A tool-rental firm wants a floor-standing welding positioner from us: a powered turntable that turns and tilts the work, so the welder can keep the torch where it's comfortable. Their units go to a new shop every week, get spatter, grinding dust and knocks, and come back for a quick check and some grease. We'd build 400 a year. It's a mid-priced machine: it has to last, but nobody pays for refinement.

It must carry 500 kg with the table level and 250 kg with it upright, both with the centre of gravity 150 mm from the table's face and 150 mm off centre. It should tilt from level to upright within a minute, go at least 30° the other way, and stay put when the power fails. Turning is endless, both ways, adjustable from 0.25 rpm to 1.8 rpm. We need a 400 mm three-jaw chuck for round work from 12 to 450 mm, and 45 mm tube should pass right through. Bigger work gets bolted down with M12. Up to 250 A of welding current has to get back to the welder's set without going through the bearings. Supply is 230 V single phase, with 375 W of motor power. It needs an emergency stop and a socket for a foot switch, and it mustn't start by itself when the mains returns.

It ships on a Euro pallet (1,200 x 800 mm), weighs no more than 280 kg, and the level table is no higher than 750 mm so heavy work is easy to land. We're a steel fabricator with ordinary machine tools and a gear hobber, and a foundry nearby pours iron for us. There's no money for press tools or dies, and nobody to fit parts by hand, so jigs have to do that.

## Design

## What the load does to each axis

Upright, 250 kg sits 150 mm off the table's centre, so rotation needs 250 × 9.81 × 0.15 = 368 N m, say 370. Level, 500 kg at the same offset tips the spindle with 736 N m.

Tilt depends on how far the table stands from its axis. At 142 mm, the load's centre lies √(292² + 150²) = 328 mm out, which gives 805 N m at the worst angle with the 250 kg allowed on a tilted table. Table, spindle and chuck bring this to an estimated 930 N m.

## Main choices

| Question | Chosen | Alternative | Why it loses |
|---|---|---|---|
| Cradle support | a bearing at each side | one overhung arm | the load, 390 mm beyond one bearing plate, bends its shaft with 1.9 kN m |
| Height of tilt axis | 142 mm below the table | at the table's face | saves little, as the level load still needs 736 N m, and the side plates must then stand outside the table, in the torch's way |
| Tilt drive | worm box, pinion and toothed sector | screw actuator on a 150 mm arm | over 120° the arm shrinks to 75 mm: 12.4 kN, on a screw exposed to spatter |
| Table drive | worm box beside the spindle, then gears | worm box on the spindle | its 25 mm bore won't pass 45 mm tube |

The table turns above the side plates, which stand 484 mm apart, so it can be 550 mm across. The tilt axis is 502 mm above the floor and the level table 644 mm. The cradle sits 12.5 mm left of centre to make room for the 25 mm sector on its right.

## Tilting, and staying there

The sector is half of a 162-tooth gear of module 3 and the pinion has 18 teeth, so the worm box delivers 930 / 9 = 103 N m. A 63 mm box rated at 170 N m suits. The motor gives 175 W at 1,800 rpm, or 0.93 N m. Through 9 × 60 × 9 = 4,860:1 that is 4,510 N m before losses, so 21% overall efficiency is enough.

The tooth force is 930 / 0.243 = 3.8 kN, which puts 3,827 / (25 × 3 × 0.31) = 165 MPa on the pinion's tooth roots. The pinion is case hardened and the sector's working teeth are induction hardened. The teeth's middle overhangs the gearbox's hub by 47 mm, or 49 mm to the end of the shaft's fillet, so the 25 mm shaft bends with 4,070 × 49 / 1,534 = 130 MPa in work and twice that at the current limit. The fillet's notch makes that about 235 and 470 MPa, under the core's yield of about 590 MPa. The gearbox's own bearings carry this side load too, which has to be tested. Two jack screws lift the gearbox plate into mesh, so the welded frame needn't hold the gears' centres.

The worm's shallow lead angle holds the load, though hammering on the work could make it creep. The tilt motor therefore has a spring-applied brake of 1 N m, on which the load puts at most 930 / 4,860 = 0.19 N m. It opens only while the tilt switch is turned, and shuts when the power fails. It stands 36 mm out behind the motor, so the base rails run 7 mm past it to take knocks at floor level. Limit switches end the travel at −45° and +90°, with welded stops 2° beyond. A stop at 164 mm radius takes at most (1,880 + 930) / 0.164 = 17 kN, drive at its current limit and load together.

Each trunnion runs in a UCF207 flange unit. Weight and tooth force together stay under 9 kN, against a static rating of about 15 kN. If a limit switch fails, the stop's 17 kN comes almost whole on the left bearing. That is over its rating, so it must be checked after such a fault. This stays open: before release, the stops must move further out or a larger unit go in.

## Turning with an open centre

The spindle has a 50 mm bore and runs in opposed tapered bearings, 32014 above and 32013 below, 96 mm between their middles. The upright load puts 2,453 × 328.5 / 96 = 8.4 kN on the upper one, against a static rating of about 150 kN. A KM13 nut sets the play.

The gear has 85 teeth and the pinion 17, so the 50 mm worm box delivers 370 / 5 = 74 N m against its 95 N m. The pinion also loads this box sideways, with 370 / 0.1275 / cos 20° = 3.1 kN, which has to be tested as well. The motor's 200 W gives 1.06 N m, or 955 N m through 900:1 before losses. The load needs 39% overall efficiency; I expect about half.

## Holding work

A three-start scroll moves the chuck's jaws 36 mm a turn. Its lead angle stays below 3°, so it locks. Top jaws that can be reversed and set 60 mm further out take the grip from 10 to 500 mm.

Two levers and two hands give an estimated 0.9 kN a jaw. On 200 mm work that resists roughly 3 × 900 × 0.2 × 0.1 = 54 N m, far below 370 N m. The levers end at least 10 mm inside the table's rim. With 30 mm more they would grip a tenth harder, but reach up to 20 mm past the rim, where anything passing could catch them and open the jaws.

The chuck therefore centres heavy work and holds light work. Heavy or eccentric work that will be tilted is held from four 14 mm slots, which begin at the chuck's rim. Each machine comes with four clamps that reach from there over the chuck: a 120 x 50 mm strap laser cut from 20 mm S355, an M12 bolt, and an M16 screw as the heel. The model below leaves them out. The strap presses on the work 170 mm from the centre, the bolt pulls at 215 mm and the heel stands at 260 mm, so the work gets half the bolt's force, about 10 kN at 50 N m. Upright, 250 kg takes up to 368 / 0.34 = 1.1 kN off one clamp, which leaves 0.2 × 8,900 = 1,780 N of friction. Weight and turning ask for 2,453 / 4 + 370 / (4 × 0.17) = 1,160 N. Oiled ways may give only 0.1, or 890 N, so they must be wiped dry and the hold tested.

Every jaw stands at least 15° from a slot, clear of the straps. If the levers lie over two slots, the other two clamps go on first and the jaws are then backed off. Work less than 340 mm across is left to the jaws. So is work more than 410 mm across that has no holes for M12 bolts, as the clamps' own bolts leave room for only 2 × (215 − 6) = 418 mm.

## Welding current

A copper ring under the table runs on two 25 mm copper-graphite brushes, each rated at 150 A. They sit in an insulating holder. A 50 mm² lead takes the current to an insulated socket, so no bearing lies in the intended path.

## Materials and processes

At 400 a year without dies, laser cutting, bending, welding and machining suit nearly everything.

| Pieces | Material | Process and what it asks |
|---|---|---|
| Base, side plates, cradle | S235 | sawn or laser cut, welded in jigs; 12 and 15 mm plates take the threads |
| Table | S235 | laser cut from 15 mm plate, faced to 14.7 |
| Covers, guards, control box | DC01, 2 mm | laser cut and bent, with inside radii of 2 or 3 mm |
| Sector, trunnions, spindle | C45 | sector cut and hobbed; the others turned |
| Spindle housing | S355 | turned, both seats ground in one holding |
| Table gear, scroll, base jaws | 42CrMo4 | from heat-treated stock, so no distortion later |
| Pinions, top jaws | 16MnCr5 | machined, case hardened, ground |
| Chuck body | cast iron | sand cast with 1.5° draft, then milled |
| Return ring, brush holder | copper, phenolic laminate | laser cut; milled |

The 15 mm deck carries the spindle housing. With 500 kg off to one side, the nearer cradle wall takes 4.27 kN, and the deck sees 4,265 × 138 / 11,625 = 51 MPa beside the housing's bore, against S235's yield of 235 MPa.

The sector's holes and the opposite trunnion seat are machined in line after the cradle is welded, so weld shrinkage doesn't tilt the axis.

Bought parts include motors, worm boxes, bearings, seals, brushes, switches and the 48 V supply.

## Controls and cables

The stop button cuts the mains to the 48 V supply. A self-holding relay drops out with it and closes again only by the start button, with both direction switches at zero. Each motor has its own current limit.

The table motor's conduit and the welding lead hang in loops long enough for both ends of the tilt. The tilt motor's cable crosses inside the rear base channel.

## Assembly and service

The cradle is built complete with spindle and table drive, then hoisted between the plates. The trunnions' 78 mm flanges pass through 82 mm holes from outside, are bolted on, and take the flange bearings. The limit switches come next, then the tilt drive as a unit, the control box, the table and the chuck. Between hires, the sector is greased in the open, the table gear through a hole in its guard, and the spindle at a nipple under the deck. The cradle's floor comes off with four screws.

## Check against the brief

| Target | Verdict |
|---|---|
| 500 kg level, 250 kg upright | drive torque met by calculation; side load on both gearboxes to be tested; heavy tilted work from 340 to 410 mm across is held by the clamps, by calculation, on dry ways; missed for work left to the jaws, 54 N m of 370 at 200 mm across; what the jaws may hold alone is to be tested |
| Level to upright in a minute | met at rated motor speed: 0.37 rpm, 41 s |
| 30° the other way | met, 45° |
| Holds without power | to be tested on both axes, with vibration, as the table has only its worm to hold it; the tilt also has a brake, 1 N m against 0.19 N m; if the table creeps, its motor needs one too |
| 0.25 to 1.8 rpm | endless, as no cable runs to the table, and reversed by its switch; top speed met, 2 rpm at rated motor speed; low end set to 0.2 rpm, to be tested under load |
| Grip 12 to 450 mm | met, 10 to 500 mm |
| 45 mm tube through | met, 50 mm at the narrowest |
| M12 bolting | met, 14 mm slots |
| 250 A return | brushes rated 300 A together; heating to be tested |
| 230 V, 375 W | met, 175 + 200 W |
| Stop, restart, foot switch | provided; stop and restart to be tested |
| Euro pallet | met, 822 x 722 mm with buttons and brake |
| 280 kg | met on the 249.3 kg budget, 254 kg with the clamps; to be weighed |
| Table under 750 mm | met, 644 mm, or 688 mm on the chuck's raised ways |
| Stands on the floor | met: 250 kg tips it forward with 2,453 × (0.328 − 0.287) = 101 N m, its own weight holds at least 2,446 × 0.287 − 125 = 577 N m |
| Has to last | not shown; wear of gears, brushes and seals has to be worked out, then tested |
| Mid-priced | not costed, to be priced before release; the brake and the clamps add to it |

One more point is unsolved. The sector runs open and will collect spatter, so it needs wiping and greasing. That won't keep the mesh clean during a hire, so a cover or scrapers must be added.

The jaws still hold up release: a test has to find how much tilted work they may hold alone. For the full load on 200 mm work each needs 370 / (3 × 0.2 × 0.1) = 6.2 kN, so the chuck must get a geared key.

design.py (build123d, millimetres) builds the pieces and their assembly, and ends with product, the parts list, where each made piece names the folder of its shop programs. Its other words: bodies: what moves as one, the first standing still; joins: how the copies of a body hold; joints: a tree, each at 0 in the pose drawn; couples: gears, screws, belts and cables; followers: pushed along until they touch; cables: drawn only; order: each copy with the way it comes from, and how far; show: about six seconds of the product at work; carries: the load of its use; yearly: how many are made in a year; spec: the ratings, loads, sizes and flows of such a product; drives: what moves each axis; tools: tool points with their payload; tolerances: datums, sizes and fits that matter, by piece. Part 1 of 4:

FILE: design.py
"""Two-axis welding positioner, 500 kg, with a 400 mm three-jaw chuck."""

from collections import namedtuple
from math import acos, atan2, cos, degrees, hypot, radians, sin, sqrt, tan

from build123d import *


def polar(radius, angle):
    return radius * cos(radians(angle)), radius * sin(radians(angle))


def ring_of(radius, count, start=0):
    return [polar(radius, start + 360 * k / count) for k in range(count)]


def corners(half_x, half_y, x=0, y=0):
    return [(x + i * half_x, y + j * half_y) for i in (-1, 1) for j in (-1, 1)]


def turned(points, angle):
    return [polar(hypot(x, y), degrees(atan2(y, x)) + angle) for x, y in points]


def mirrored(half):
    return [*((-p[0], *p[1:]) for p in half[::-1]), *half]


# ---------------------------------------------------------------- sizes

# Axes
AXIS_Z = 502
TILT, TILT_RANGE = 36, (-45, 90)  # from level, forward is positive
TABLE_TURN = -4
CRADLE_X = -12.5

# Threads and fits
PITCH = {3: 0.5, 4: 0.7, 5: 0.8, 6: 1, 8: 1.25, 10: 1.5, 12: 1.75}
TAP_DRILL = {3: 2.5, 4: 3.3, 5: 4.2, 6: 5, 8: 6.8, 10: 8.5, 12: 10.2}
CLEAR = {3: 3.4, 4: 4.5, 5: 5.5, 6: 6.6, 8: 9, 10: 11, 12: 13.5}
COUNTERBORE = {6: 11, 8: 15, 10: 18}
SUNK_HEAD = 2.24  # ISO 10642 head diameter over thread diameter
TAPPING_PILOT = 3.3  # for ST4.2 screws
LEAD_IN = 0.5
EDGE_BREAK = 0.3  # on the cut edges that a hand meets
SLIP = 0.03  # comes off each spigot
TIGHT = 0.01  # goes onto the trunnions' journals and the diamond pins' shanks
SEAT_FIT = 0.025  # interference of the tapered bearings' ground seats
PUSH_FIT = 0.01  # under the bearing that is adjusted: the nut moves it, and a tap on the spindle's end backs it off
TOOTHED = {5: (10, 0.6), 8: (15, 0.8)}  # DIN 6797 A: outside, thickness

# Base
PAD_T, PAD_L, PAD_W = 12, 108, 78
PAD_X, PAD_YS = 263, (-248, 391)
ANCHOR_D, ANCHOR_X = 14, 38  # for M12 anchors
MID_PAD_L, MID_PAD_W, MID_PAD_X, MID_PAD_Y = 68, 46, 246, 54
RAIL_W, RAIL_H, RAIL_WALL, RAIL_L = 60, 35, 4, 720  # they end behind the tilt motor's brake
RAIL_X, RAIL_Y = 250, 75
BASE_Z = PAD_T + RAIL_H
CROSS_L, CROSS_YS = 2 * RAIL_X - RAIL_W, (-94, 243)
DUCT_X, DUCT_DOWN = 178, 19  # where the tilt cable enters and leaves the rear channel
TUBE_W, TUBE_H, TUBE_WALL = 40, 35, 3
TUBE_YS, TUBE_TOP = (-72, 194), 242
VENT_D = 4  # weld vent

# Side plates, in (y, z)
PLATE_T, PLATE_IN = 12, 242
PLATE_OUT = PLATE_IN + PLATE_T
PLATE_FRONT, PLATE_REAR = -103, 238
PLATE_HEAD = [(PLATE_REAR, 417), (89, 563), (-55, 563), (PLATE_FRONT, 522)]
PLATE_NOTCH = [(PLATE_FRONT, 187), (-45, 128), (-125, BASE_Z)]
PIVOT_HOLE_D, PINION_HOLE_D = 82, 64
HANG_D, HANG_RIGHT, HANG_LEFT = 8, (-45, 77), (0, 156)
GROMMET_D, CONDUIT_D = 16, 12
RIGHT_CABLE, LEFT_CABLES = (201, 76), [(175, 76), (201, 88)]
STOP_RADII, STOP_SPAN, STOP_T, STOP_ANGLE, STOP_OVERRUN = (152, 176), 12, 12, 305, 2  # hard stops
CRADLE_STOP_ANGLES = (STOP_ANGLE - TILT_RANGE[1] - STOP_OVERRUN - STOP_SPAN, STOP_ANGLE - TILT_RANGE[0] + STOP_OVERRUN + STOP_SPAN)

# Flange bearing UCF207 and trunnions
UCF_BORE, UCF_SQUARE, UCF_SIDE, UCF_FLANGE, UCF_HEIGHT = 35, 92, 117, 16, 34
UCF_RING_D, UCF_RING = 48, (1.5, 44.4)
UCF_BOLTS = corners(UCF_SQUARE / 2, UCF_SQUARE / 2, 0, AXIS_Z)
TRUNNION_X, TRUNNION_D, TRUNNION_T, TRUNNION_SHOULDER_D = 227.5, 78, 10, 44
TRUNNION_SPIGOT_D, TRUNNION_SPIGOT_L, TRUNNION_TAP = 25, 11, 18
TRUNNION_SCREWS = ring_of(31.5, 4, 45)
TRUNNION_SEAT = PLATE_OUT + UCF_RING[0] - TRUNNION_X
CAP_X, CAP_D, CAP_T = PLATE_OUT + UCF_RING[1], 48, 5
TRUNNION_END = CAP_X - 0.5 - TRUNNION_X
CAM_PIN_D, CAM_PIN_R, CAM_PIN_DEPTH = 4, 11, 8

# Spur gears, 20 degrees
MODULE, BACKLASH = 3, 0.15
TILT_PINION_TEETH, SECTOR_TEETH, TURN_PINION_TEETH, GEAR_TEETH = 18, 162, 17, 85
GEAR_T, PINION_W = 25, 27
SECTOR_TURN, SECTOR_LOBE_R, SECTOR_SINK = -4, 46, 16
SECTOR_SCREWS = [(-160, -28), (160, -28), (-60, -62), (60, -62)]
SECTOR_DOWELS = [(-105, -50), (105, -50)]
SECTOR_HARD_Y = -60  # the teeth beyond it are hardened: all that mesh from stop to stop; the dowels' holes stay soft
DOWEL_D, DOWEL_L, DOWEL_SEAT = 10, 30, 12
DIAMOND_SHANK_D, DIAMOND_SHANK_L, DIAMOND_L = 8, 11, 12  # between its shoulder and a blind hole the pin can't walk out
DIAMOND_HOLE, DIAMOND_COLLAR = DIAMOND_L + 0.3, 2
DIAMOND_MOUTH = DOWEL_D + 2 * (DIAMOND_COLLAR + LEAD_IN)  # the sector's countersink frees the pin's round collar, so that only its lands bear
DIAMOND_PLAY, PIN_POSITION = 0.1, 0.1  # off the head, whose lands then take 0.18 of error in the holes' distance; the zone of the table's pin holes
TILT_CENTRES = MODULE * (SECTOR_TEETH + TILT_PINION_TEETH) / 2
TILT_PINION_Y = 75
TILT_PINION_Z = AXIS_Z - sqrt(TILT_CENTRES**2 - TILT_PINION_Y**2)
TURN_CENTRES, TURN_PINION_ANGLE = MODULE * (GEAR_TEETH + TURN_PINION_TEETH) / 2, 133
TURN_PINION = polar(TURN_CENTRES, TURN_PINION_ANGLE)
SHAFT_D, SHAFT_SHOULDER_D, SHAFT_FILLET = 25, 36, 2  # hollow output 25 H8
KEY_W, KEY_H, KEY_L, KEYWAY_DEPTH = 8, 7, 56, 4  # DIN 6885 A
END_WASHER_D, END_WASHER_T, PINION_TAP = 36, 4, 20

# Worm gearboxes: output along z, worm along x at y = centres, motor toward +x
Gearbox = namedtuple("Gearbox", "centres half top width hub spigot circle neck flange holes cap wheel_r")
TILT_BOX = Gearbox(63, 72, 102, 98, 112, 80, 95, 95, 104, 42, 48, 50)
TURN_BOX = Gearbox(50, 60, 84, 85, 92, 70, 85, 80, 80, 33, 40, 39)
WORM_RATIO, GEARBOX_TAP, MOTOR_FLANGE_T, MOTOR_SHAFT_D = 60, 14, 10, 14
Motor = namedtuple("Motor", "d length cap_d cap_l lead ratio brake_l")
TILT_MOTOR = Motor(96, 176, 80, 46, 70, 9, 36)
TURN_MOTOR = Motor(78, 150, 66, 34, 70, 3, 0)
MOTOR_RPM = 1800
SEAT_DEPTH, HUB_HOLE_D = 5, 52

# Tilt gearbox plate and its adjuster
MOUNT_L, MOUNT_H, MOUNT_T, MOUNT_R, MOUNT_Z = 155, 216, 15, 10, 259
MOUNT_SCREWS = corners(63, 98, TILT_PINION_Y, MOUNT_Z)
MOUNT_SLOT = 13
TILT_BOX_X = PLATE_OUT + MOUNT_T + TILT_BOX.width / 2
ADJUSTER_L, ADJUSTER_W, ADJUSTER_T, ADJUSTER_Z = 106, 22, 10, 130
JACK_SPAN, JACK_OUT, JACK_L = 78, 11, 45

# Cradle, from the crossing of the axes
CRADLE_HALF, SIDE_T = 215, 12
CRADLE_IN = CRADLE_HALF - SIDE_T
CRADLE_FRONT, CRADLE_REAR, CRADLE_BOTTOM = -176, 185, -94
DECK_TOP, DECK_T, DECK_FRONT, REAR_T = 74, 15, -130, 5
HOOD_Z, HOOD_BACK, RAMP = 94, -105, 22
RAMP_FOOT = HOOD_BACK + (HOOD_Z - DECK_TOP) / tan(radians(RAMP))
SHEET_T, SHEET_R = 2, 2
EDGE_X = CRADLE_HALF - SIDE_T / 2
PANEL_SCREW_ZS, HOOD_SCREW_Y, FLOOR_SCREW_YS = (84, -80), -146, (-130, 140)
EDGE_TAP = 10
PANEL_Y = CRADLE_FRONT - SHEET_T
GUARD_Y, GUARD_Z, GUARD_FLAT, GUARD_ANGLE, GUARD_TAB = -226, 35, 100, 40, 178
GUARD_ROOT = GUARD_FLAT + (PANEL_Y - GUARD_Y) / tan(radians(GUARD_ANGLE))
GUARD_SCREW_X = 168
GUARD_VENTS, GUARD_VENT_D = [(-23, 63), (23, 63)], 7
FLOOR_GLANDS = [(TURN_PINION[0] - TURN_BOX.centres, TURN_PINION[1] - TURN_BOX.neck - TURN_MOTOR.lead), (-160, 140)]
TURN_BOX_Z = DECK_TOP - DECK_T - TURN_BOX.width / 2

# Finger guards; the gear guard stays 2 inside the circle that washers under the table's slots sweep
GEAR_GUARD_X, GEAR_GUARD_REAR, GEAR_GUARD_FRONT, GEAR_GUARD_H = 154, 162, -137, 45
GEAR_GUARD_BEVEL_X, GEAR_GUARD_BEVEL_Y = 100, 111
GEAR_GUARD_FLAT, GEAR_GUARD_CORNER, GEAR_GUARD_SEAM, GREASE_HOLE_D = 48, -108, 0.5, 8
FLOOR_TUBE_D, FLOOR_TUBE_WALL, FLOOR_TUBE_L = 60, 3, 27
PINION_GUARD_R, PINION_GUARD_H, PINION_GUARD_FOOT, PINION_GUARD_WALL, PINION_GUARD_FACE = 36, 44, 58, 22, 50
PINION_GUARD_SCREWS = [(-50, 0), (50, 0)]
TILT_PINION_ANGLE = degrees(atan2(TILT_PINION_Z - AXIS_Z, TILT_PINION_Y))

# Spindle, its housing and bearings
Taper = namedtuple("Taper", "bore outside width")
UPPER_BEARING, LOWER_BEARING = Taper(70, 110, 25), Taper(65, 100, 23)  # 32014, 32013
UPPER_BEARING_Z, LOWER_BEARING_Z = 47, -25  # the faces that look at each other
HOUSING_D, HOUSING_BORE, HOUSING_FLANGE_D, HOUSING_FLANGE_T, HOUSING_BOTTOM = 130, 92, 180, 10, -48
HOUSING_TOP, HOUSING_PLAY = DECK_TOP + HOUSING_FLANGE_T, 0.12
HOUSING_SCREWS = ring_of(78, 6, 0)
CAGE_RELIEF_D, CAGE_RELIEF_L = 98, 8  # the 32014's least abutment diameter
SEAL_D, SEAL_T = 85, 10  # 85 x 110 x 10
GREASE_RING_T, NIPPLE_Z, NIPPLE_TAP = 0.4, 10, 8
NUT_D, NUT_T, NUT_PITCH, TAB_WASHER_T = 85, 12, 2, 1.5  # KM13 with MB13
SPINDLE_BORE, SPINDLE_END, SPINDLE_FLANGE_D, SPINDLE_FLANGE_T = 50, -66, 170, 14
GEAR_BORE, SPINDLE_SPIGOT_L = 100, 5
FLANGE_R = 72
TABLE_SCREWS, GEAR_SCREWS = ring_of(FLANGE_R, 6, 20), ring_of(FLANGE_R, 6, 50)
FLANGE_PINS, FLANGE_PIN_D, PIN_HOLE_D = ring_of(FLANGE_R, 2, 35), 8, 8.3  # spigots centre gear and table, so the pins that clock them have play
KEY_HOLES, KEY_HOLE_D = ring_of(TURN_CENTRES - TURN_BOX.circle / 2, 3), 10  # a key reaches the gearbox's inner screw through the gear
SCREW_SINK = 8.5

# Table
TABLE_D, TABLE_T, TABLE_TOP, TABLE_BORE = 550, 14.7, 142, 90  # faced from 15 plate
TABLE_UNDER = TABLE_TOP - TABLE_T
GEAR_TOP = TABLE_UNDER - SPINDLE_FLANGE_T
SLOT_W, SLOT_FROM, SLOT_TO, SLOT_COUNT = 14, 198, 250, 4  # for M12 bolts

# Welding return
RING_IN, RING_OUT, RING_T = 146, 190, 4
RING_SCREWS = ring_of(155, 6, 15)
BRUSH_D, BRUSH_L, BRUSH_Y, BRUSH_PLAY = 25, 40, -175, 0.2
BRUSHES = [(-22, BRUSH_Y), (22, BRUSH_Y)]
BRUSH_Z = TABLE_UNDER - RING_T - BRUSH_L
HOLDER_W, HOLDER_BACK, HOLDER_BOTTOM, HOLDER_TOP, HOLDER_STEP = 96, -158, 41, 110, (-198, 92)  # nuts under the table's slots pass over it
HOLDER_SCREWS, PIGTAIL_SLOT, PIGTAIL_FLOOR = [(-32, 51), (32, 51)], 7, 82
SPRING_D, SPRING_WIRE, SPRING_L, SPRING_FREE = 24, 2, 24, 36
STUD_Z, STUD_TAP, HOLDER_TAP, LUG_T = 50, 20, 16, 3
STUD_L, STUD_OUT, STUD_NUT_T, STUD_WASHER_T = 40, 24, 6.8, 2  # the lugs are clamped between two nuts, so that no contact pressure passes through the laminate
PIGTAIL_D, PIGTAIL_LUG_T, PIGTAIL_ANGLE = 6, 1.5, 130
TAB_W, TAB_L, TAB_T, TAB_X, TAB_HOLE, SOCKET_D = 60, 86, 5, -198, 58, 30

# Chuck, from the table's face
CHUCK_D, CHUCK_BORE, CHUCK_FACE, CHUCK_TURN = 400, 170, 41, 75  # turned so that the jaws leave room for clamps at all four slots
WAY_W, WAY_TOP = 60, 44
CHUCK_BOLT_R, CHUCK_BOLT_SEAT = 110, 27  # three M10 on a 220 circle
CHUCK_BOLTS = ring_of(CHUCK_BOLT_R, 3, 60)
HUB_R, SKIRT_R, SKIRT_Z, CAST_DRAFT = 122, 194, 20, 1.5
CHUCK_PINS = ring_of(104, 2, 45)  # a dowel and a diamond pin centre the chuck and turn it; the table is too large to be given a recess
BACK_RING_T = 4
BACK_RING_SCREWS, BACK_RING_TAP = ring_of(103, 3, 30), 10
OILER, OILER_D = polar(148, 303), 8
WAY_OIL_HOLES, WAY_OIL_D = [turned([(143, -17)], 120 * k)[0] for k in range(3)], 2.5
SCROLL_R, SCROLL_T, SCROLL_PLAY = 193, 19.5, 0.1
SCROLL_Z = BACK_RING_T + SCROLL_PLAY
CHUCK_UNDER = SCROLL_Z + SCROLL_T + 4 * SCROLL_PLAY
SCROLL_PITCH, SCROLL_STARTS, RIDGE_W, RIDGE_H = 12, 3, 5.6, 4.5
SCROLL_LEAD = SCROLL_PITCH * SCROLL_STARTS
RIDGE_FROM, RIDGE_ARCS, ARC_ANGLE = 127.5, 20, 30
LEVER_L, LEVER_W, LEVER_T, LEVER_SINK, LEVER_ANGLES = 118, 25, 8, 8.6, (46, 226)  # they end inside the table's rim
LEVER_HOLES, LEVER_SCREW_R, LEVER_POCKET_R = (12, 12 + 2 * SCROLL_PITCH), 150, 5.5
JAW_W, TOP_JAW_W, JAW_PLAY, JAW_L, JAW_SEAT = 25, 24.4, 0.2, 112, 37
JAW_STEP_L, JAW_LOW, JAW_HIGH, JAW_NOSE, JAW_ROOT_R = 41, 47, 85, 9, 1
JAW_FLANGE_W, JAW_FLANGE_T, LEDGE_T = 36, 5.8, 5.5  # the flanges run on ledges out to the rim, so the work's weight stays off the scroll
T_SLOT_W, T_SLOT_H, T_SLOT_Z = JAW_FLANGE_W + 1, JAW_FLANGE_T + JAW_PLAY, CHUCK_UNDER + LEDGE_T
JAW_FLANGE_Z = T_SLOT_Z + JAW_PLAY / 2
SERRATION_W, SERRATION_DEPTH, SERRATION_PITCH, SERRATIONS = 2.5, 1, 5, 16  # across the nose
BASE_JAW_FROM, BASE_JAW_L, TOOTH_W, TOOTH_SLANT = 8, 170, 6, 2.2
TENON_W, TENON_H, TENON_PLAY, JAW_SCREW_SPAN, JAW_TAP = 10, 3, 0.1, 60, 13
TENON_SLOT = TENON_H + 0.3
JAW_HOLES = [JAW_L / 2 + k * JAW_SCREW_SPAN for k in (-0.5, 0.5, 1.5)]
JAW_GROOVES = [JAW_L / 2 + k * JAW_SCREW_SPAN for k in (0, 1)]
JAW_UNDER = CHUCK_UNDER + JAW_PLAY / 2
SLOT_FLOOR = SCROLL_Z + SCROLL_T - RIDGE_H
JAW_SCREW_SEAT = JAW_UNDER + 6
BAR_D, BAR_L = 35, 548
JAW_TRAVEL = (5 - BAR_D / 2, 102)  # grips 10 to 500 with the top jaws reversed and set out

# Limit cam and switches
CAM_R, CAM_LOBE_R, CAM_T, CAM_RAMP, CAM_EARLY = 40, 44, 6, 10, 3
SWITCH_ANGLES = (270, 360)
CAM_LOBE = (SWITCH_ANGLES[1] - 360 - TILT_RANGE[0] - CAM_EARLY, SWITCH_ANGLES[0] - TILT_RANGE[1] + CAM_EARLY)
SWITCH_R, SWITCH_REACH, SWITCH_BUSH_D, ROLLER_D = 74, 33, 12, 10
SWITCH_OUT = CAP_X + CAM_T / 2 - PLATE_OUT
BRACKET_W, BRACKET_H, BRACKET_FOOT, BRACKET_SLOT = 36, 62, 30, 10
BRACKET_SCREWS = [(SWITCH_R + 16, -9), (SWITCH_R + 16, 9)]

# Switch cover and control box
COVER_W, COVER_BOTTOM = 79, 342
COVER_OUTLINE = [(PLATE_REAR, COVER_BOTTOM), *PLATE_HEAD, (PLATE_FRONT, COVER_BOTTOM)]
LUG_SIDE, LUG_L, LUG_Z = 20, 12, 358
BOX_W, BOX_BOTTOM, BOX_TOP = 148, 187, 325
BOX_LEFT = -PLATE_OUT - BOX_W
BOX_FLANGE, BOX_SHELF, BOX_LIP, LID_GAP = 24, 60, 22, 0.2
BOX_TAB_W, BOX_TAB_H, BOX_TAB_Z, BOX_TAB_SPAN = 26, 54, 287, 30
GASKET_T, GASKET_W = 3, 9  # squeezed to 2 by the tray's edges
BOX_TAB_YS = (PLATE_FRONT + SHEET_T + BOX_TAB_W / 2, PLATE_REAR - SHEET_T - BOX_TAB_W / 2)
BOX_SCREWS = [(y, BOX_TAB_Z + side * BOX_TAB_SPAN / 2) for y in BOX_TAB_YS for side in (-1, 1)]
LID_SCREWS = [(x, y) for x in (-390, -282) for y in (PLATE_FRONT + 15, PLATE_REAR - 15)]
LIP_SCREWS = [(BOX_LEFT + 14, y) for y in (-50, 185)]
CONTROL_XS, CAM_SWITCH_Z, KNOB_Z = (-368, -298), 288, 226
PANEL_HOLE_D, POT_HOLE_D = 22.3, 7.2  # IEC 60947-5-1 mounting hole; M7 bush
STOP_BUTTON, START_BUTTON = (40, 272), (92, 272)
INLET, INLET_CUT, INLET_SCREW = (-366, 268), (28, 48), 20  # IEC C14 module
PEDAL_SOCKET, PEDAL_D = (-312, 232), 16  # GX16
GLAND_D, BOX_GLANDS, TOP_GLAND, LID_NOTCH = 20, [(-340, 165), (-340, 201)], (-312, 198), 30
SUPPLY_SIZE, SUPPLY_AT, SUPPLY_SCREW = (232, 81, 31), (91, 269), 110
EARTH_STUD, LID_STUD, EARTH_LUG_T, EARTH_NUT_T = (120, 205), (150, 290), 1, 4.7
WELD_STUD_L, WELD_STUD_FLANGE = 15, 0.8
BOARD_L, BOARD_W, BOARD_T, BOARD_AT, STANDOFF_H, STANDOFF_D = 180, 84, 1.6, (-346, 50), 10, 4.2
BOARD_HOLES = corners(BOARD_L / 2 - 5, BOARD_W / 2 - 5) + [(-22, 0), (22, 0)]
SOCKETS = {"supply": (-68.5, -33), "start": (-80, -23), "tilt feed": (-30, -33), "tilt back": (8, -33), "forward limit": (28, -33), "back limit": (48, -33), "tilt motor": (68, -33),
           "table feed": (-30, 33), "table back": (-2, 33), "table motor": (14, 33), "speed": (32, 35), "selector": (52, 35), "pedal": (68, 35)}


# ---------------------------------------------------------------- features

UP, DOWN = (Align.CENTER, Align.CENTER, Align.MIN), (Align.CENTER, Align.CENTER, Align.MAX)


def face_at(origin, normal, x_dir=None):
    return Plane(origin=origin, x_dir=x_dir, z_dir=normal)


def top(z):
    return Plane.XY.offset(z)


def outline(points):
    """A sketch through (x, y) corners; a third number rounds that corner."""
    ends = []
    for k, point in enumerate(points):
        here, before, after = (Vector(*p[:2]) for p in (point, points[k - 1], points[(k + 1) % len(points)]))
        a, b = (before - here).normalized(), (after - here).normalized()
        run = point[2] / tan(radians(a.get_angle(b)) / 2) if len(point) > 2 else 0
        ends.append((here + a * run, -a, here + b * run))
    with BuildSketch() as sketch:
        with BuildLine():
            for k, (start, heading, end) in enumerate(ends):
                Line(ends[k - 1][2], start)
                if start != end:
                    TangentArc(start, end, tangent=heading)
        make_face()
    return sketch.sketch


def folded(points, thickness, radius):
    """The section of a bent sheet that lies to the left of the points, with that inner radius."""
    path = [Vector(*p) for p in points]
    ways = [(b - a).normalized() for a, b in zip(path, path[1:])]
    lefts = [Vector(-w.Y, w.X) for w in ways]
    near, far = [points[0]], [tuple(path[0] + lefts[0] * thickness)[:2]]
    for k in range(1, len(path) - 1):
        inward = ways[k - 1].cross(ways[k]).Z > 0
        mitre = path[k] + (lefts[k - 1] + lefts[k]) * (thickness / (1 + lefts[k - 1].dot(lefts[k])))
        near.append((*points[k], radius + thickness * inward))
        far.append((mitre.X, mitre.Y, radius + thickness * (not inward)))
    return outline([*near, points[-1], tuple(path[-1] + lefts[-1] * thickness)[:2], *far[::-1]])


def section(points):
    """A (radius, z) outline, to be revolved about Z."""
    return Plane.XZ * outline(points)


def holes(points, d, plane=Plane.XY, depth=None):
    with Locations(plane), Locations(*points):
        if depth:
            Cylinder(d / 2, depth, align=DOWN, mode=Mode.SUBTRACT)
        else:
            Hole(d / 2)


def bosses(points, d, height, plane=Plane.XY):
    with Locations(plane), Locations(*points):
        Cylinder(d / 2, height, align=UP)


def drilled(points, d, depth, plane):
    """Blind holes that end in the drill's point."""
    holes(points, d, plane, depth)
    with Locations(plane.offset(-depth)), Locations(*points):
        Cone(0, d / 2, d / 2 / tan(radians(59)), align=DOWN, mode=Mode.SUBTRACT)


def tapped(points, size, depth, plane):
    holes(points, size, plane, depth)
    drilled(points, TAP_DRILL[size], depth + 3 * PITCH[size], plane)


def reamed(points, d, depth, plane):
    holes(points, d, plane, depth)
    drilled(points, d - 0.2, depth + 0.5, plane)


def coned(points, d, mouth, plane):
    with Locations(plane), Locations(*points):
        Cone(d / 2, mouth / 2, (mouth - d) / 2, align=DOWN, mode=Mode.SUBTRACT)


def countersunk(points, size, plane):
    holes(points, CLEAR[size], plane)
    coned(points, CLEAR[size], SUNK_HEAD * size, plane)


def counterbored(points, size, depth, plane):
    holes(points, CLEAR[size], plane)
    holes(points, COUNTERBORE[size], plane, depth)


def bored(points, d, plane):
    """A seat for a spigot, with its lead-in on that plane."""
    holes(points, d, plane)
    coned(points, d, d + 2 * LEAD_IN, plane)


def spigot_seat(points, box, plane):
    holes(points, HUB_HOLE_D, plane)
    holes(points, box.spigot, plane, SEAT_DEPTH)
    coned(points, box.spigot, box.spigot + 2 * LEAD_IN, plane)


def under(z=0):
    """The underside at z; its second coordinate runs against y."""
    return face_at((0, 0, z), (0, 0, -1), (1, 0, 0))


def flipped(points):
    return [(x, -y) for x, y in points]


def gear_outline(teeth, first=0, count=None):
    """Involute teeth with a gap on the X axis; with a count, only so many from the first, closed by a chord."""
    pitch_r = MODULE * teeth / 2
    base_r, tip_r, root_r, step = pitch_r * cos(radians(20)), pitch_r + MODULE, pitch_r - 1.25 * MODULE, 360 / teeth
    involute = lambda r: degrees(tan(acos(min(base_r / r, 1))) - acos(min(base_r / r, 1)))
    half = lambda r: step / 4 - degrees(BACKLASH / 2 / pitch_r) + involute(pitch_r) - involute(r)
    foot_r = max(base_r, root_r)
    radii = [foot_r, (foot_r + pitch_r) / 2, pitch_r, (pitch_r + tip_r) / 2, tip_r]
    edges = []
    for k in range(first, first + (count or teeth)):
        middle = (k + 0.5) * step
        for way in (-1, 1):
            flank, root = [polar(r, middle + way * half(r)) for r in radii], polar(root_r, middle + way * half(foot_r))
            if foot_r > root_r:
                edges += [Edge.make_line(root, flank[0]), Edge.make_three_point_arc(*flank[:3]), Edge.make_three_point_arc(*flank[2:])]
            else:
                edges.append(Edge.make_three_point_arc(*flank[::2]))
        edges.append(Edge.make_three_point_arc(*(polar(tip_r, middle + way * half(tip_r)) for way in (-1, 0, 1))))
        last = count and k == first + count - 1
        edges.append(Edge.make_line(polar(root_r, middle + half(foot_r)), polar(root_r, (first + 0.5) * step - half(foot_r) if last else middle + step - half(foot_r))))
    return Face(Wire(edges))


def meshed(direction, wheel_turn, wheel_teeth, pinion_teeth):
    """The angle of a pinion that stands in that direction from a wheel and meshes with it."""
    return direction + 180 + ((direction - wheel_turn) * wheel_teeth / 360 % 1 - 0.5) * 360 / pinion_teeth


# ---------------------------------------------------------------- frame


def channel(length):
    with BuildPart() as part:
        with BuildSketch(Plane.YZ):
            Rectangle(RAIL_W, RAIL_H, align=(Align.CENTER, Align.MIN))
            with Locations((0, RAIL_WALL)):
                Rectangle(RAIL_W - 2 * RAIL_WALL, RAIL_H, align=(Align.CENTER, Align.MIN), mode=Mode.SUBTRACT)
        extrude(amount=length / 2, both=True)
    return part.part


def make_base_rail():
    return channel(RAIL_L)


def make_front_channel():
    return channel(CROSS_L)


def make_rear_channel():
    with BuildPart() as part:
        add(channel(CROSS_L))
        holes([(-DUCT_X, -DUCT_DOWN), (DUCT_X, -DUCT_DOWN)], GROMMET_D, face_at((0, RAIL_W / 2, 0), (0, 1, 0), (1, 0, 0)), RAIL_WALL)
    return part.part


def make_cross_tube():
    with BuildPart() as part:
        with BuildSketch(Plane.YZ):
            RectangleRounded(TUBE_W, TUBE_H, TUBE_WALL + 1)
            RectangleRounded(TUBE_W - 2 * TUBE_WALL, TUBE_H - 2 * TUBE_WALL, 1, mode=Mode.SUBTRACT)
        extrude(amount=PLATE_IN, both=True)
        holes([(0, 0)], VENT_D, under(-TUBE_H / 2), TUBE_WALL)
    return part.part


def make_foot_pad():
    with BuildPart() as part:
        with BuildSketch():
            RectangleRounded(PAD_L, PAD_W, 2)
        extrude(amount=PAD_T)
        holes([(ANCHOR_X, 0)], ANCHOR_D)
    return part.part


def make_middle_pad():
    with BuildPart() as part:
        with BuildSketch():
            RectangleRounded(MID_PAD_L, MID_PAD_W, 2)
        extrude(amount=PAD_T)
    return part.part


def side_plate():
    with BuildPart() as part:
        extrude(outline([(PLATE_REAR, BASE_Z), *((*p, 5) for p in PLATE_HEAD), *PLATE_NOTCH]), PLATE_T, dir=(0, 0, 1))
        holes([(0, AXIS_Z)], PIVOT_HOLE_D)
        holes(UCF_BOLTS, 12)
    return part.part


PINION_GUARD_SPOTS = [(TILT_PINION_Y + y, TILT_PINION_Z + z) for y, z in turned(PINION_GUARD_SCREWS, TILT_PINION_ANGLE - 90)]


def make_right_plate():
    with BuildPart() as part:
        add(side_plate())
        holes([(TILT_PINION_Y, TILT_PINION_Z)], PINION_HOLE_D)
        holes(MOUNT_SCREWS, 8)
        holes(PINION_GUARD_SPOTS, 5)
        holes([RIGHT_CABLE], GROMMET_D)
        holes([HANG_RIGHT], HANG_D)
    return part.part


BRACKET_SPOTS = [(y, AXIS_Z + z) for angle in SWITCH_ANGLES for y, z in turned(BRACKET_SCREWS, angle)]
SUPPLY_SPOTS = [(SUPPLY_AT[0] + way * SUPPLY_SCREW, SUPPLY_AT[1]) for way in (-1, 1)]
ELECTRIC_SPOTS, ELECTRIC_TAP, ELECTRIC_DRILL = [*BRACKET_SPOTS, *BOX_SCREWS, *SUPPLY_SPOTS, EARTH_STUD], 8, 9.5  # blind M5 in the outer face


def make_left_plate():
    with BuildPart() as part:
        add(side_plate())
        holes(flipped(ELECTRIC_SPOTS), 5, under(), ELECTRIC_TAP)
        drilled(flipped(ELECTRIC_SPOTS), TAP_DRILL[5], ELECTRIC_DRILL, under())
        holes(LEFT_CABLES, GROMMET_D)
        holes([HANG_LEFT], HANG_D)
    return part.part


def make_adjuster_block():
    with BuildPart() as part:
        Box(ADJUSTER_W, ADJUSTER_L, ADJUSTER_T, align=(Align.MIN, Align.CENTER, Align.MIN))
        holes([(JACK_OUT, -JACK_SPAN / 2), (JACK_OUT, JACK_SPAN / 2)], 8)
    return part.part


def make_cover_lug():
    with BuildPart() as part:
        Box(LUG_SIDE, LUG_SIDE, LUG_L, align=UP)
        holes([(0, 0)], 5)
    return part.part


def stop_block():
    """Its origin lies on the tilt axis; both ends are radial, so that two blocks meet face to face."""
    inner, outer = STOP_RADII
    with BuildPart() as part:
        extrude(outline([polar(r, side * STOP_SPAN / 2) for r, side in ((inner, -1), (outer, -1), (outer, 1), (inner, 1))]), STOP_T, dir=(0, 0, 1))
    return part.part


def make_frame_stop():
    return stop_block()


def make_cradle_stop():
    return stop_block()


def make_socket_tab():
    with BuildPart() as part:
        extrude(outline([(-TAB_W / 2, 0), (TAB_W / 2, 0), (TAB_W / 2, TAB_L, 15), (-TAB_W / 2, TAB_L, 15)]), TAB_T, dir=(0, 0, 1))
        holes([(0, TAB_HOLE)], SOCKET_D + 0.5)
    return part.part


# ---------------------------------------------------------------- tilt axis


def trunnion_profile():
    spigot, journal, shoulder, flange = (TRUNNION_SPIGOT_D - SLIP) / 2, (UCF_BORE + TIGHT) / 2, TRUNNION_SHOULDER_D / 2, TRUNNION_D / 2
    return [(journal - 1, TRUNNION_END), (journal, TRUNNION_END - 1), (journal, TRUNNION_SEAT), (shoulder, TRUNNION_SEAT), (shoulder, TRUNNION_T), (flange - LEAD_IN, TRUNNION_T), (flange, TRUNNION_T - LEAD_IN),
            (flange, 0), (spigot, 0), (spigot, 1 - TRUNNION_SPIGOT_L), (spigot - 1, -TRUNNION_SPIGOT_L)]


def make_trunnion():
    with BuildPart() as part:
        revolve(section([(0, TRUNNION_END), *trunnion_profile(), (0, -TRUNNION_SPIGOT_L)]), Axis.Z)
        holes(TRUNNION_SCREWS, CLEAR[8])
        tapped([(0, 0)], 8, TRUNNION_TAP, top(TRUNNION_END))
        drilled([(CAM_PIN_R, 0)], CAM_PIN_D, CAM_PIN_DEPTH + 1, top(TRUNNION_END))
    return part.part


def end_plate(d, thickness):
    with BuildPart() as part:
        Cylinder(d / 2, thickness, align=UP)
        chamfer(part.edges().sort_by(Axis.Z)[-1], LEAD_IN)
        holes([(0, 0)], CLEAR[8])
    return part.part


def make_trunnion_cap():
    return end_plate(CAP_D, CAP_T)


def make_end_washer():
    return end_plate(END_WASHER_D, END_WASHER_T)


def make_sector():
    with BuildPart() as part:
        extrude(gear_outline(SECTOR_TEETH, SECTOR_TEETH // 2, SECTOR_TEETH // 2), GEAR_T, dir=(0, 0, 1))
        bosses([(0, 0)], 2 * SECTOR_LOBE_R, GEAR_T)
        bored([(0, 0)], TRUNNION_SPIGOT_D, top(GEAR_T))
        holes(TRUNNION_SCREWS, 8)
        counterbored(SECTOR_SCREWS, 10, SECTOR_SINK, top(GEAR_T))
        holes(SECTOR_DOWELS[:1], DOWEL_D)
        reamed(flipped(SECTOR_DOWELS[1:]), DOWEL_D, DIAMOND_HOLE, under())
        coned(flipped(SECTOR_DOWELS[1:]), DOWEL_D, DIAMOND_MOUTH, under())
    return part.part


def make_gearbox_plate():
    """Its origin lies on the gearbox's output axis."""
    with BuildPart() as part:
        with BuildSketch():
            with Locations((0, MOUNT_Z - TILT_PINION_Z)):
                RectangleRounded(MOUNT_L, MOUNT_H, MOUNT_R)
            with Locations(*((y - TILT_PINION_Y, z - TILT_PINION_Z) for y, z in MOUNT_SCREWS)):
                SlotOverall(MOUNT_SLOT, CLEAR[8], rotation=90, mode=Mode.SUBTRACT)
        extrude(amount=MOUNT_T)
        spigot_seat([(0, 0)], TILT_BOX, top(MOUNT_T))
        countersunk(ring_of(TILT_BOX.circle / 2, 4, 45), 8, under())
    return part.part


TILT_PINION_FACE = TRUNNION_X + (PINION_W - GEAR_T) / 2 - TILT_BOX_X
TURN_PINION_FACE = TURN_BOX_Z - GEAR_TOP + (PINION_W + GEAR_T) / 2


def pinion_profile(box, face):
    """The shaft above the teeth, which end at face; the origin is the gearbox's middle."""
    journal, shoulder, end = (SHAFT_D - SLIP / 2) / 2, SHAFT_SHOULDER_D / 2, box.hub / 2 - 0.5
    return [(journal - 1, end), (journal, end - 1), (journal, -box.hub / 2, SHAFT_FILLET), (shoulder, -box.hub / 2), (shoulder, face)]


def pinion_shaft(box, face, teeth):
    profile = pinion_profile(box, face)
    with BuildPart() as part:
        revolve(section([(0, profile[0][1]), *profile, (0, face)]), Axis.Z)
        extrude(top(face) * gear_outline(teeth), PINION_W, dir=(0, 0, -1))
        with BuildSketch(Plane.YZ.offset(SHAFT_D / 2 - KEYWAY_DEPTH)):
            SlotOverall(KEY_L, KEY_W, rotation=90)
        extrude(amount=KEYWAY_DEPTH, mode=Mode.SUBTRACT)
        tapped([(0, 0)], 8, PINION_TAP, top(profile[0][1]))
    return part.part


def make_tilt_pinion():
    return pinion_shaft(TILT_BOX, TILT_PINION_FACE, TILT_PINION_TEETH)


def make_pinion_guard():
    """Its origin lies on the pinion's axis, at the side plate; Y points to the tilt axis."""
    bend, half = SHEET_T + SHEET_R, [(PINION_GUARD_R, PINION_GUARD_H), (PINION_GUARD_R, 0), (PINION_GUARD_FOOT, 0)]
    with BuildPart() as part:
        extrude(Plane.XZ.offset(-PINION_GUARD_WALL) * folded([*((-x, z) for x, z in half[::-1]), *half], SHEET_T, SHEET_R), PINION_GUARD_WALL + PINION_GUARD_R - bend)
        extrude(Plane.YZ * folded([(-PINION_GUARD_R, bend), (-PINION_GUARD_R, PINION_GUARD_H), (PINION_GUARD_FACE, PINION_GUARD_H)], SHEET_T, SHEET_R), PINION_GUARD_R - bend, both=True)
        holes(PINION_GUARD_SCREWS, CLEAR[5])
    return part.part


def make_limit_cam():
    start, end = CAM_LOBE
    with BuildPart() as part:
        with BuildSketch():
            with BuildLine():
                CenterArc((0, 0), CAM_LOBE_R, start + CAM_RAMP, end - start - 2 * CAM_RAMP)
                Line(polar(CAM_LOBE_R, end - CAM_RAMP), polar(CAM_R, end))
                CenterArc((0, 0), CAM_R, end, 360 + start - end)
                Line(polar(CAM_R, start), polar(CAM_LOBE_R, start + CAM_RAMP))
            make_face()
        extrude(amount=CAM_T)
        holes([(0, 0)], CLEAR[8])
        holes([(0, CAM_PIN_R)], CAM_PIN_D + 0.2)
    return part.part


def make_switch_bracket():
    """X runs out from the tilt axis, Z away from the side plate; the slots set how far the cam presses the switch in."""
    leg = SWITCH_R - SHEET_T
    with BuildPart() as part:
        extrude(Plane.XZ * folded([(leg, BRACKET_H), (leg, 0), (leg + BRACKET_FOOT, 0)], SHEET_T, SHEET_R), BRACKET_W / 2, both=True)
        with BuildSketch():
            with Locations(*BRACKET_SCREWS):
                SlotOverall(BRACKET_SLOT, CLEAR[5])
        extrude(amount=SHEET_T, mode=Mode.SUBTRACT)
        holes([(0, SWITCH_OUT)], SWITCH_BUSH_D + 0.3, Plane.YZ)
    return part.part


# ---------------------------------------------------------------- cradle


def cradle_side():
    """Drawn in the cradle's (y, z)."""
    middle = SIDE_T / 2
    with BuildPart() as part:
        extrude(outline([(CRADLE_FRONT, CRADLE_BOTTOM), (CRADLE_REAR, CRADLE_BOTTOM), (CRADLE_REAR, DECK_TOP), (RAMP_FOOT, DECK_TOP), (HOOD_BACK, HOOD_Z, SHEET_R), (CRADLE_FRONT, HOOD_Z)]), SIDE_T, dir=(0, 0, 1))
        for z in PANEL_SCREW_ZS:
            tapped([(0, 0)], 4, EDGE_TAP, face_at((CRADLE_FRONT, z, middle), (-1, 0, 0)))
        tapped([(0, 0)], 4, EDGE_TAP, face_at((HOOD_SCREW_Y, HOOD_Z, middle), (0, 1, 0)))
        for y in FLOOR_SCREW_YS:
            tapped([(0, 0)], 4, EDGE_TAP, face_at((y, CRADLE_BOTTOM, middle), (0, -1, 0)))
    return part.part


def make_left_cheek():
    with BuildPart() as part:
        add(cradle_side())
        bored([(0, 0)], TRUNNION_SPIGOT_D, under())
        holes(TRUNNION_SCREWS, 8)
    return part.part


def make_right_cheek():
    with BuildPart() as part:
        add(cradle_side())
        holes(turned(SECTOR_SCREWS, SECTOR_TURN), 10)
        for point, d in zip(turned(SECTOR_DOWELS, SECTOR_TURN), (DOWEL_D, DIAMOND_SHANK_D)):
            holes([point], d)
    return part.part


TURN_BOX_SCREWS = [(TURN_PINION[0] + x, TURN_PINION[1] + y) for x, y in ring_of(TURN_BOX.circle / 2, 4, 45)]


def make_deck():
    with BuildPart() as part:
        with Locations((0, DECK_FRONT)):
            Box(2 * CRADLE_IN, CRADLE_REAR - REAR_T - DECK_FRONT, DECK_T, align=(Align.CENTER, Align.MIN, Align.MIN))
        bored([(0, 0)], HOUSING_D, top(DECK_T))
        spigot_seat(flipped([TURN_PINION]), TURN_BOX, under())
        holes(HOUSING_SCREWS, 8)
        countersunk(TURN_BOX_SCREWS, 8, top(DECK_T))
    return part.part


def make_rear_wall():
    with BuildPart() as part:
        Box(2 * CRADLE_IN, DECK_TOP - CRADLE_BOTTOM, REAR_T, align=(Align.CENTER, Align.MIN, Align.MIN))
    return part.part


def make_gear_guard():
    """One half of the wall round the table's gears."""
    seam = GEAR_GUARD_SEAM / 2
    wall = [(seam, GEAR_GUARD_FRONT), (GEAR_GUARD_FLAT, GEAR_GUARD_FRONT), (GEAR_GUARD_X, GEAR_GUARD_CORNER), (GEAR_GUARD_X, GEAR_GUARD_BEVEL_Y), (GEAR_GUARD_BEVEL_X, GEAR_GUARD_REAR), (seam, GEAR_GUARD_REAR)]
    with BuildPart() as part:
        extrude(folded(wall, SHEET_T, SHEET_R), GEAR_GUARD_H / 2, both=True)
        holes([(0, 0)], GREASE_HOLE_D, Plane.YZ)
    return part.part


PANEL_SCREWS = [(way * EDGE_X, z) for way in (-1, 1) for z in PANEL_SCREW_ZS]
GUARD_SCREWS = [(way * GUARD_SCREW_X, PANEL_SCREW_ZS[0]) for way in (-1, 1)]
PANEL_NOTCH = GUARD_ROOT + 3
PANEL_OUTLINE = mirrored([(CRADLE_HALF, CRADLE_BOTTOM - SHEET_T, 1), (CRADLE_HALF, HOOD_Z), (PANEL_NOTCH, HOOD_Z), (PANEL_NOTCH, GUARD_Z, 0.5)])


def make_front_panel():
    """Drawn in the cradle's (x, z)."""
    with BuildPart() as part:
        extrude(outline(PANEL_OUTLINE), SHEET_T, dir=(0, 0, 1))
        holes(PANEL_SCREWS + GUARD_SCREWS, CLEAR[4])
    return part.part


def make_guard():
    root, bend = GUARD_ROOT + SHEET_T / tan(radians(GUARD_ANGLE)), SHEET_T + SHEET_R
    half = [(GUARD_FLAT, GUARD_Y), (root, CRADLE_FRONT), (GUARD_TAB, CRADLE_FRONT)]
    front = face_at((0, GUARD_Y, 0), (0, -1, 0), (1, 0, 0))
    with BuildPart() as part:
        extrude(top(GUARD_Z + bend) * folded([*((-x, y) for x, y in half[::-1]), *half], SHEET_T, SHEET_R), HOOD_Z - GUARD_Z - bend, dir=(0, 0, 1))
        extrude(Plane.YZ * folded([(GUARD_Y, GUARD_Z + 2 * bend), (GUARD_Y, GUARD_Z), (PANEL_Y - 1, GUARD_Z)], SHEET_T, SHEET_R), GUARD_FLAT - bend, both=True)
        holes(HOLDER_SCREWS, CLEAR[5], front)
        holes(GUARD_VENTS, GUARD_VENT_D, front)
        holes(GUARD_SCREWS, TAPPING_PILOT, front)
    return part.part


HOOD_SCREWS = [(way * EDGE_X, HOOD_SCREW_Y) for way in (-1, 1)]


def make_hood():
    ramp_end = RAMP_FOOT - 2
    side, window = GEAR_GUARD_X + 2, HOLDER_W / 2 + 2
    half = [(GUARD_FLAT, GUARD_Y), (GUARD_ROOT, PANEL_Y), (CRADLE_HALF, PANEL_Y), (CRADLE_HALF, 0), (side, 0), (side, GEAR_GUARD_CORNER - 3, 5), (window, GEAR_GUARD_FRONT - 3, 5), (window, HOLDER_STEP[0] - 2, 2)]
    with BuildPart() as part:
        extrude(Plane.YZ * folded([(GUARD_Y, HOOD_Z), (HOOD_BACK, HOOD_Z), (ramp_end, HOOD_Z - (ramp_end - HOOD_BACK) * tan(radians(RAMP)))], SHEET_T, SHEET_R), CRADLE_HALF, both=True)
        extrude(outline([*half, *((-p[0], *p[1:]) for p in half[::-1])]), TABLE_UNDER, dir=(0, 0, 1), mode=Mode.INTERSECT)
        holes(HOOD_SCREWS, CLEAR[4])
    return part.part


FLOOR_SCREWS = [(way * EDGE_X, y) for way in (-1, 1) for y in FLOOR_SCREW_YS]


def make_cradle_floor():
    with BuildPart() as part:
        with BuildSketch():
            with Locations((0, CRADLE_FRONT + 0.5)):
                RectangleRounded(2 * CRADLE_HALF, CRADLE_REAR - CRADLE_FRONT - 0.5, 2, align=(Align.CENTER, Align.MIN))
        extrude(amount=SHEET_T)
        holes([(0, 0)], FLOOR_TUBE_D - 2 * FLOOR_TUBE_WALL)
        holes(FLOOR_GLANDS, GLAND_D + 0.5)
        holes(FLOOR_SCREWS, CLEAR[4])
    return part.part


def make_floor_tube():
    """Carries the spindle's bore on to the floor, so that spatter and fingers stay out of the cradle."""
    with BuildPart() as part:
        Cylinder(FLOOR_TUBE_D / 2, FLOOR_TUBE_L, align=UP)
        Hole(FLOOR_TUBE_D / 2 - FLOOR_TUBE_WALL)
    return part.part

# ---------------------------------------------------------------- rotation axis


def housing_profiles():
    """The outside and the bore, both from the top down."""
    body, flange, upper, lower, waist = (HOUSING_D - HOUSING_PLAY) / 2, HOUSING_FLANGE_D / 2, (UPPER_BEARING.outside - SEAT_FIT) / 2, (LOWER_BEARING.outside - SEAT_FIT) / 2, HOUSING_BORE / 2
    outside = [(flange - 1, HOUSING_TOP), (flange, HOUSING_TOP - 1), (flange, DECK_TOP), (body, DECK_TOP), (body, HOUSING_BOTTOM + 1), (body - 1, HOUSING_BOTTOM)]
    relief, step = CAGE_RELIEF_D / 2, UPPER_BEARING_Z - CAGE_RELIEF_L
    inside = [(upper + 1, HOUSING_TOP), (upper, HOUSING_TOP - 1), (upper, UPPER_BEARING_Z), (relief, UPPER_BEARING_Z), (relief, step), (waist, step),
              (waist, LOWER_BEARING_Z), (lower, LOWER_BEARING_Z), (lower, HOUSING_BOTTOM + 1), (lower + 1, HOUSING_BOTTOM)]
    return outside, inside


def make_spindle_housing():
    outside, inside = housing_profiles()
    with BuildPart() as part:
        revolve(section(outside + inside[::-1]), Axis.Z)
        countersunk(HOUSING_SCREWS, 8, top(HOUSING_TOP))
        holes([(0, NIPPLE_Z)], 6, Plane.YZ.offset(HOUSING_D / 2), NIPPLE_TAP)
        holes([(0, NIPPLE_Z)], TAP_DRILL[6], Plane.YZ.offset(HOUSING_D / 2), HOUSING_D / 2)
    return part.part


NUT_Z = LOWER_BEARING_Z - LOWER_BEARING.width - GREASE_RING_T - TAB_WASHER_T
THREAD_END, TAB_SLOT_W, TAB_SLOT_DEPTH = NUT_Z + 4, 8, 3


def spindle_profile():
    """The outside, from the thread's end up; the lower cone is a light fit, so that the nut can set the play."""
    crest, lower, upper = LOWER_BEARING.bore / 2, (LOWER_BEARING.bore + PUSH_FIT) / 2, (UPPER_BEARING.bore + SEAT_FIT) / 2
    seal, gear, flange, spigot = SEAL_D / 2, (GEAR_BORE - SLIP) / 2, SPINDLE_FLANGE_D / 2, (TABLE_BORE - SLIP) / 2
    shoulder, step, gear_z, nose = UPPER_BEARING_Z + UPPER_BEARING.width, UPPER_BEARING_Z - 4, GEAR_TOP - GEAR_T, TABLE_UNDER + SPINDLE_SPIGOT_L
    return [(crest - 1.5, SPINDLE_END), (crest, SPINDLE_END + 1.5), (crest, THREAD_END), (lower, THREAD_END + 1), (lower, step - 2.5), (upper, step), (upper, shoulder), (seal - 1, shoulder), (seal, shoulder + 2),
            (seal, gear_z), (gear - 1, gear_z), (gear, gear_z + 1), (gear, GEAR_TOP), (flange - LEAD_IN, GEAR_TOP), (flange, GEAR_TOP + LEAD_IN), (flange, TABLE_UNDER), (spigot, TABLE_UNDER), (spigot, nose - 1), (spigot - 1, nose)]


def make_spindle():
    profile, thread = spindle_profile(), LOWER_BEARING.bore / 2
    with BuildPart() as part:
        revolve(section([(SPINDLE_BORE / 2, SPINDLE_END), *profile, (SPINDLE_BORE / 2, profile[-1][1])]), Axis.Z)
        with BuildSketch(Plane.YZ.offset(thread - TAB_SLOT_DEPTH)):
            with Locations((0, SPINDLE_END)):
                SlotCenterToCenter(2 * (NUT_Z + TAB_WASHER_T - SPINDLE_END), TAB_SLOT_W, rotation=90)
        extrude(amount=TAB_SLOT_DEPTH, mode=Mode.SUBTRACT)
        holes(TABLE_SCREWS + GEAR_SCREWS, 8)
        holes(FLANGE_PINS, FLANGE_PIN_D)
    return part.part


def make_table_gear():
    with BuildPart() as part:
        extrude(gear_outline(GEAR_TEETH), GEAR_T, dir=(0, 0, 1))
        bored([(0, 0)], GEAR_BORE, top(GEAR_T))
        counterbored(flipped(GEAR_SCREWS), 8, SCREW_SINK, under())
        holes(FLANGE_PINS, PIN_HOLE_D)
        holes(KEY_HOLES, KEY_HOLE_D)
    return part.part


def make_table_pinion():
    return pinion_shaft(TURN_BOX, TURN_PINION_FACE, TURN_PINION_TEETH)


def make_table():
    with BuildPart() as part:
        with BuildSketch():
            Circle(TABLE_D / 2)
            with PolarLocations((SLOT_FROM + SLOT_TO) / 2, SLOT_COUNT):
                SlotOverall(SLOT_TO - SLOT_FROM, SLOT_W, mode=Mode.SUBTRACT)
        extrude(amount=TABLE_T)
        holes([(0, 0)], TABLE_BORE)
        countersunk(TABLE_SCREWS, 8, top(TABLE_T))
        holes(turned(CHUCK_BOLTS, CHUCK_TURN), 10)
        holes(turned(CHUCK_PINS[:1], CHUCK_TURN), DOWEL_D)
        reamed(turned(CHUCK_PINS[1:], CHUCK_TURN), DOWEL_D, DIAMOND_HOLE - BACK_RING_T, top(TABLE_T))
        holes(FLANGE_PINS, PIN_HOLE_D)
        tapped(flipped(RING_SCREWS), 4, 8, under())
    return part.part


def make_return_ring():
    with BuildPart() as part:
        with BuildSketch():
            Circle(RING_OUT)
            Circle(RING_IN, mode=Mode.SUBTRACT)
        extrude(amount=RING_T)
        countersunk(flipped(RING_SCREWS), 4, under())
    return part.part


def make_brush_holder():
    front = GUARD_Y + SHEET_T
    with BuildPart() as part:
        extrude(Plane.YZ * outline([(front, HOLDER_BOTTOM), (HOLDER_BACK, HOLDER_BOTTOM), (HOLDER_BACK, HOLDER_TOP), (HOLDER_STEP[0], HOLDER_TOP), HOLDER_STEP, (front, HOLDER_STEP[1])]), HOLDER_W / 2, both=True)
        holes(BRUSHES, BRUSH_D + BRUSH_PLAY, top(HOLDER_TOP), HOLDER_TOP - BRUSH_Z + SPRING_L)
        with Locations(*((x, y, PIGTAIL_FLOOR) for x, y in BRUSHES)):
            Box(PIGTAIL_SLOT, HOLDER_BACK - BRUSH_Y, HOLDER_TOP, align=(Align.CENTER, Align.MIN, Align.MIN), mode=Mode.SUBTRACT)
        tapped(HOLDER_SCREWS, 5, HOLDER_TAP, face_at((0, front, 0), (0, -1, 0), (1, 0, 0)))
        tapped([(0, 0)], 8, STUD_TAP, face_at((0, HOLDER_BACK, STUD_Z), (0, 1, 0)))
    return part.part


def make_brush_spring():
    with BuildPart() as part:
        Cylinder(SPRING_D / 2, SPRING_L, align=UP)
        Hole(SPRING_D / 2 - SPRING_WIRE)
    return part.part


# ---------------------------------------------------------------- chuck


def chuck_casting(bore=CHUCK_BORE):
    """The ring with its three raised ways, before slots and holes."""
    rim, lean = CHUCK_D / 2, tan(radians(CAST_DRAFT))
    with BuildPart() as part:
        for angle in (0, 120, 240):
            extrude(Rot(0, 0, angle) * (Plane.YZ * outline([(-WAY_W / 2 - 3, CHUCK_FACE - 3), (WAY_W / 2 + 3, CHUCK_FACE - 3), (WAY_W / 2, WAY_TOP), (-WAY_W / 2, WAY_TOP)])), rim, dir=(*polar(1, angle), 0))
        bosses([(0, 0)], CHUCK_D, CHUCK_FACE)
        revolve(section([(bore / 2, BACK_RING_T), (HUB_R - 1, BACK_RING_T), (HUB_R, BACK_RING_T + 1), (HUB_R, CHUCK_UNDER), (SKIRT_R, CHUCK_UNDER), (SKIRT_R, SKIRT_Z), (rim, SKIRT_Z),
                         (rim - lean * (WAY_TOP - SKIRT_Z), WAY_TOP), (bore / 2, WAY_TOP)]), Axis.Z, mode=Mode.INTERSECT)
    return part.part


def slot_walls(width, end=0, flare=3):
    """In along one wall of a jaw's slot and out along the other; the flared mouth breaks its edges on the drafted rim."""
    mouth = sqrt((CHUCK_D / 2 - tan(radians(CAST_DRAFT)) * (WAY_TOP - SKIRT_Z)) ** 2 - (width / 2) ** 2) - EDGE_BREAK
    wall = [(mouth + flare, width / 2 + flare), (mouth, width / 2), (end, width / 2)]
    return wall + flipped(wall[::-1])


def make_chuck_body():
    with BuildPart() as part:
        add(chuck_casting())
        for floor, width, height in ((SLOT_FLOOR, JAW_W + JAW_PLAY, WAY_TOP), (T_SLOT_Z, T_SLOT_W, T_SLOT_H)):
            slot = outline(slot_walls(width))
            with BuildSketch(top(floor)):
                with PolarLocations(0, 3):
                    add(slot)
            extrude(amount=height, dir=(0, 0, 1), mode=Mode.SUBTRACT)
        for point, d in zip(flipped(CHUCK_PINS), (DOWEL_D, DIAMOND_SHANK_D)):
            holes([point], d, under(BACK_RING_T), DOWEL_SEAT + 1.5)
            drilled([point], d - 0.2, DOWEL_SEAT + 3, under(BACK_RING_T))
        counterbored(CHUCK_BOLTS, 10, CHUCK_FACE - CHUCK_BOLT_SEAT, top(CHUCK_FACE))
        tapped(flipped(BACK_RING_SCREWS), 4, BACK_RING_TAP, under(BACK_RING_T))
        holes([OILER], OILER_D)
        holes(WAY_OIL_HOLES, WAY_OIL_D, top(WAY_TOP), WAY_TOP - T_SLOT_Z - 1)
    return part.part


def spiral(first, last, offset=0.0):
    """Arcs (centre, radius, start angle) of one start's centre line, which grows clockwise; offset moves it outward."""
    rise = SCROLL_LEAD * ARC_ANGLE / 360
    centre_r = rise / 2 / sin(radians(ARC_ANGLE / 2))
    return [(polar(centre_r, -k * ARC_ANGLE - 90 - ARC_ANGLE / 2), RIDGE_FROM + SCROLL_PLAY + (k + 0.5) * rise + offset, -k * ARC_ANGLE) for k in range(first, last)]


def on_arc(arc, along=0):
    (x, y), radius, start = arc
    dx, dy = polar(radius, start - along)
    return x + dx, y + dy


def lever_start(angle):
    """Where a lever begins, so that its screws come up in the scroll's groove."""
    groove = RIDGE_FROM + SCROLL_PITCH / 2 - SCROLL_LEAD * angle / 360
    return LEVER_SCREW_R + (groove - LEVER_SCREW_R) % SCROLL_PITCH - LEVER_HOLES[0]


LEVER_SCREWS = [polar(lever_start(angle) + x, angle) for angle in LEVER_ANGLES for x in LEVER_HOLES]
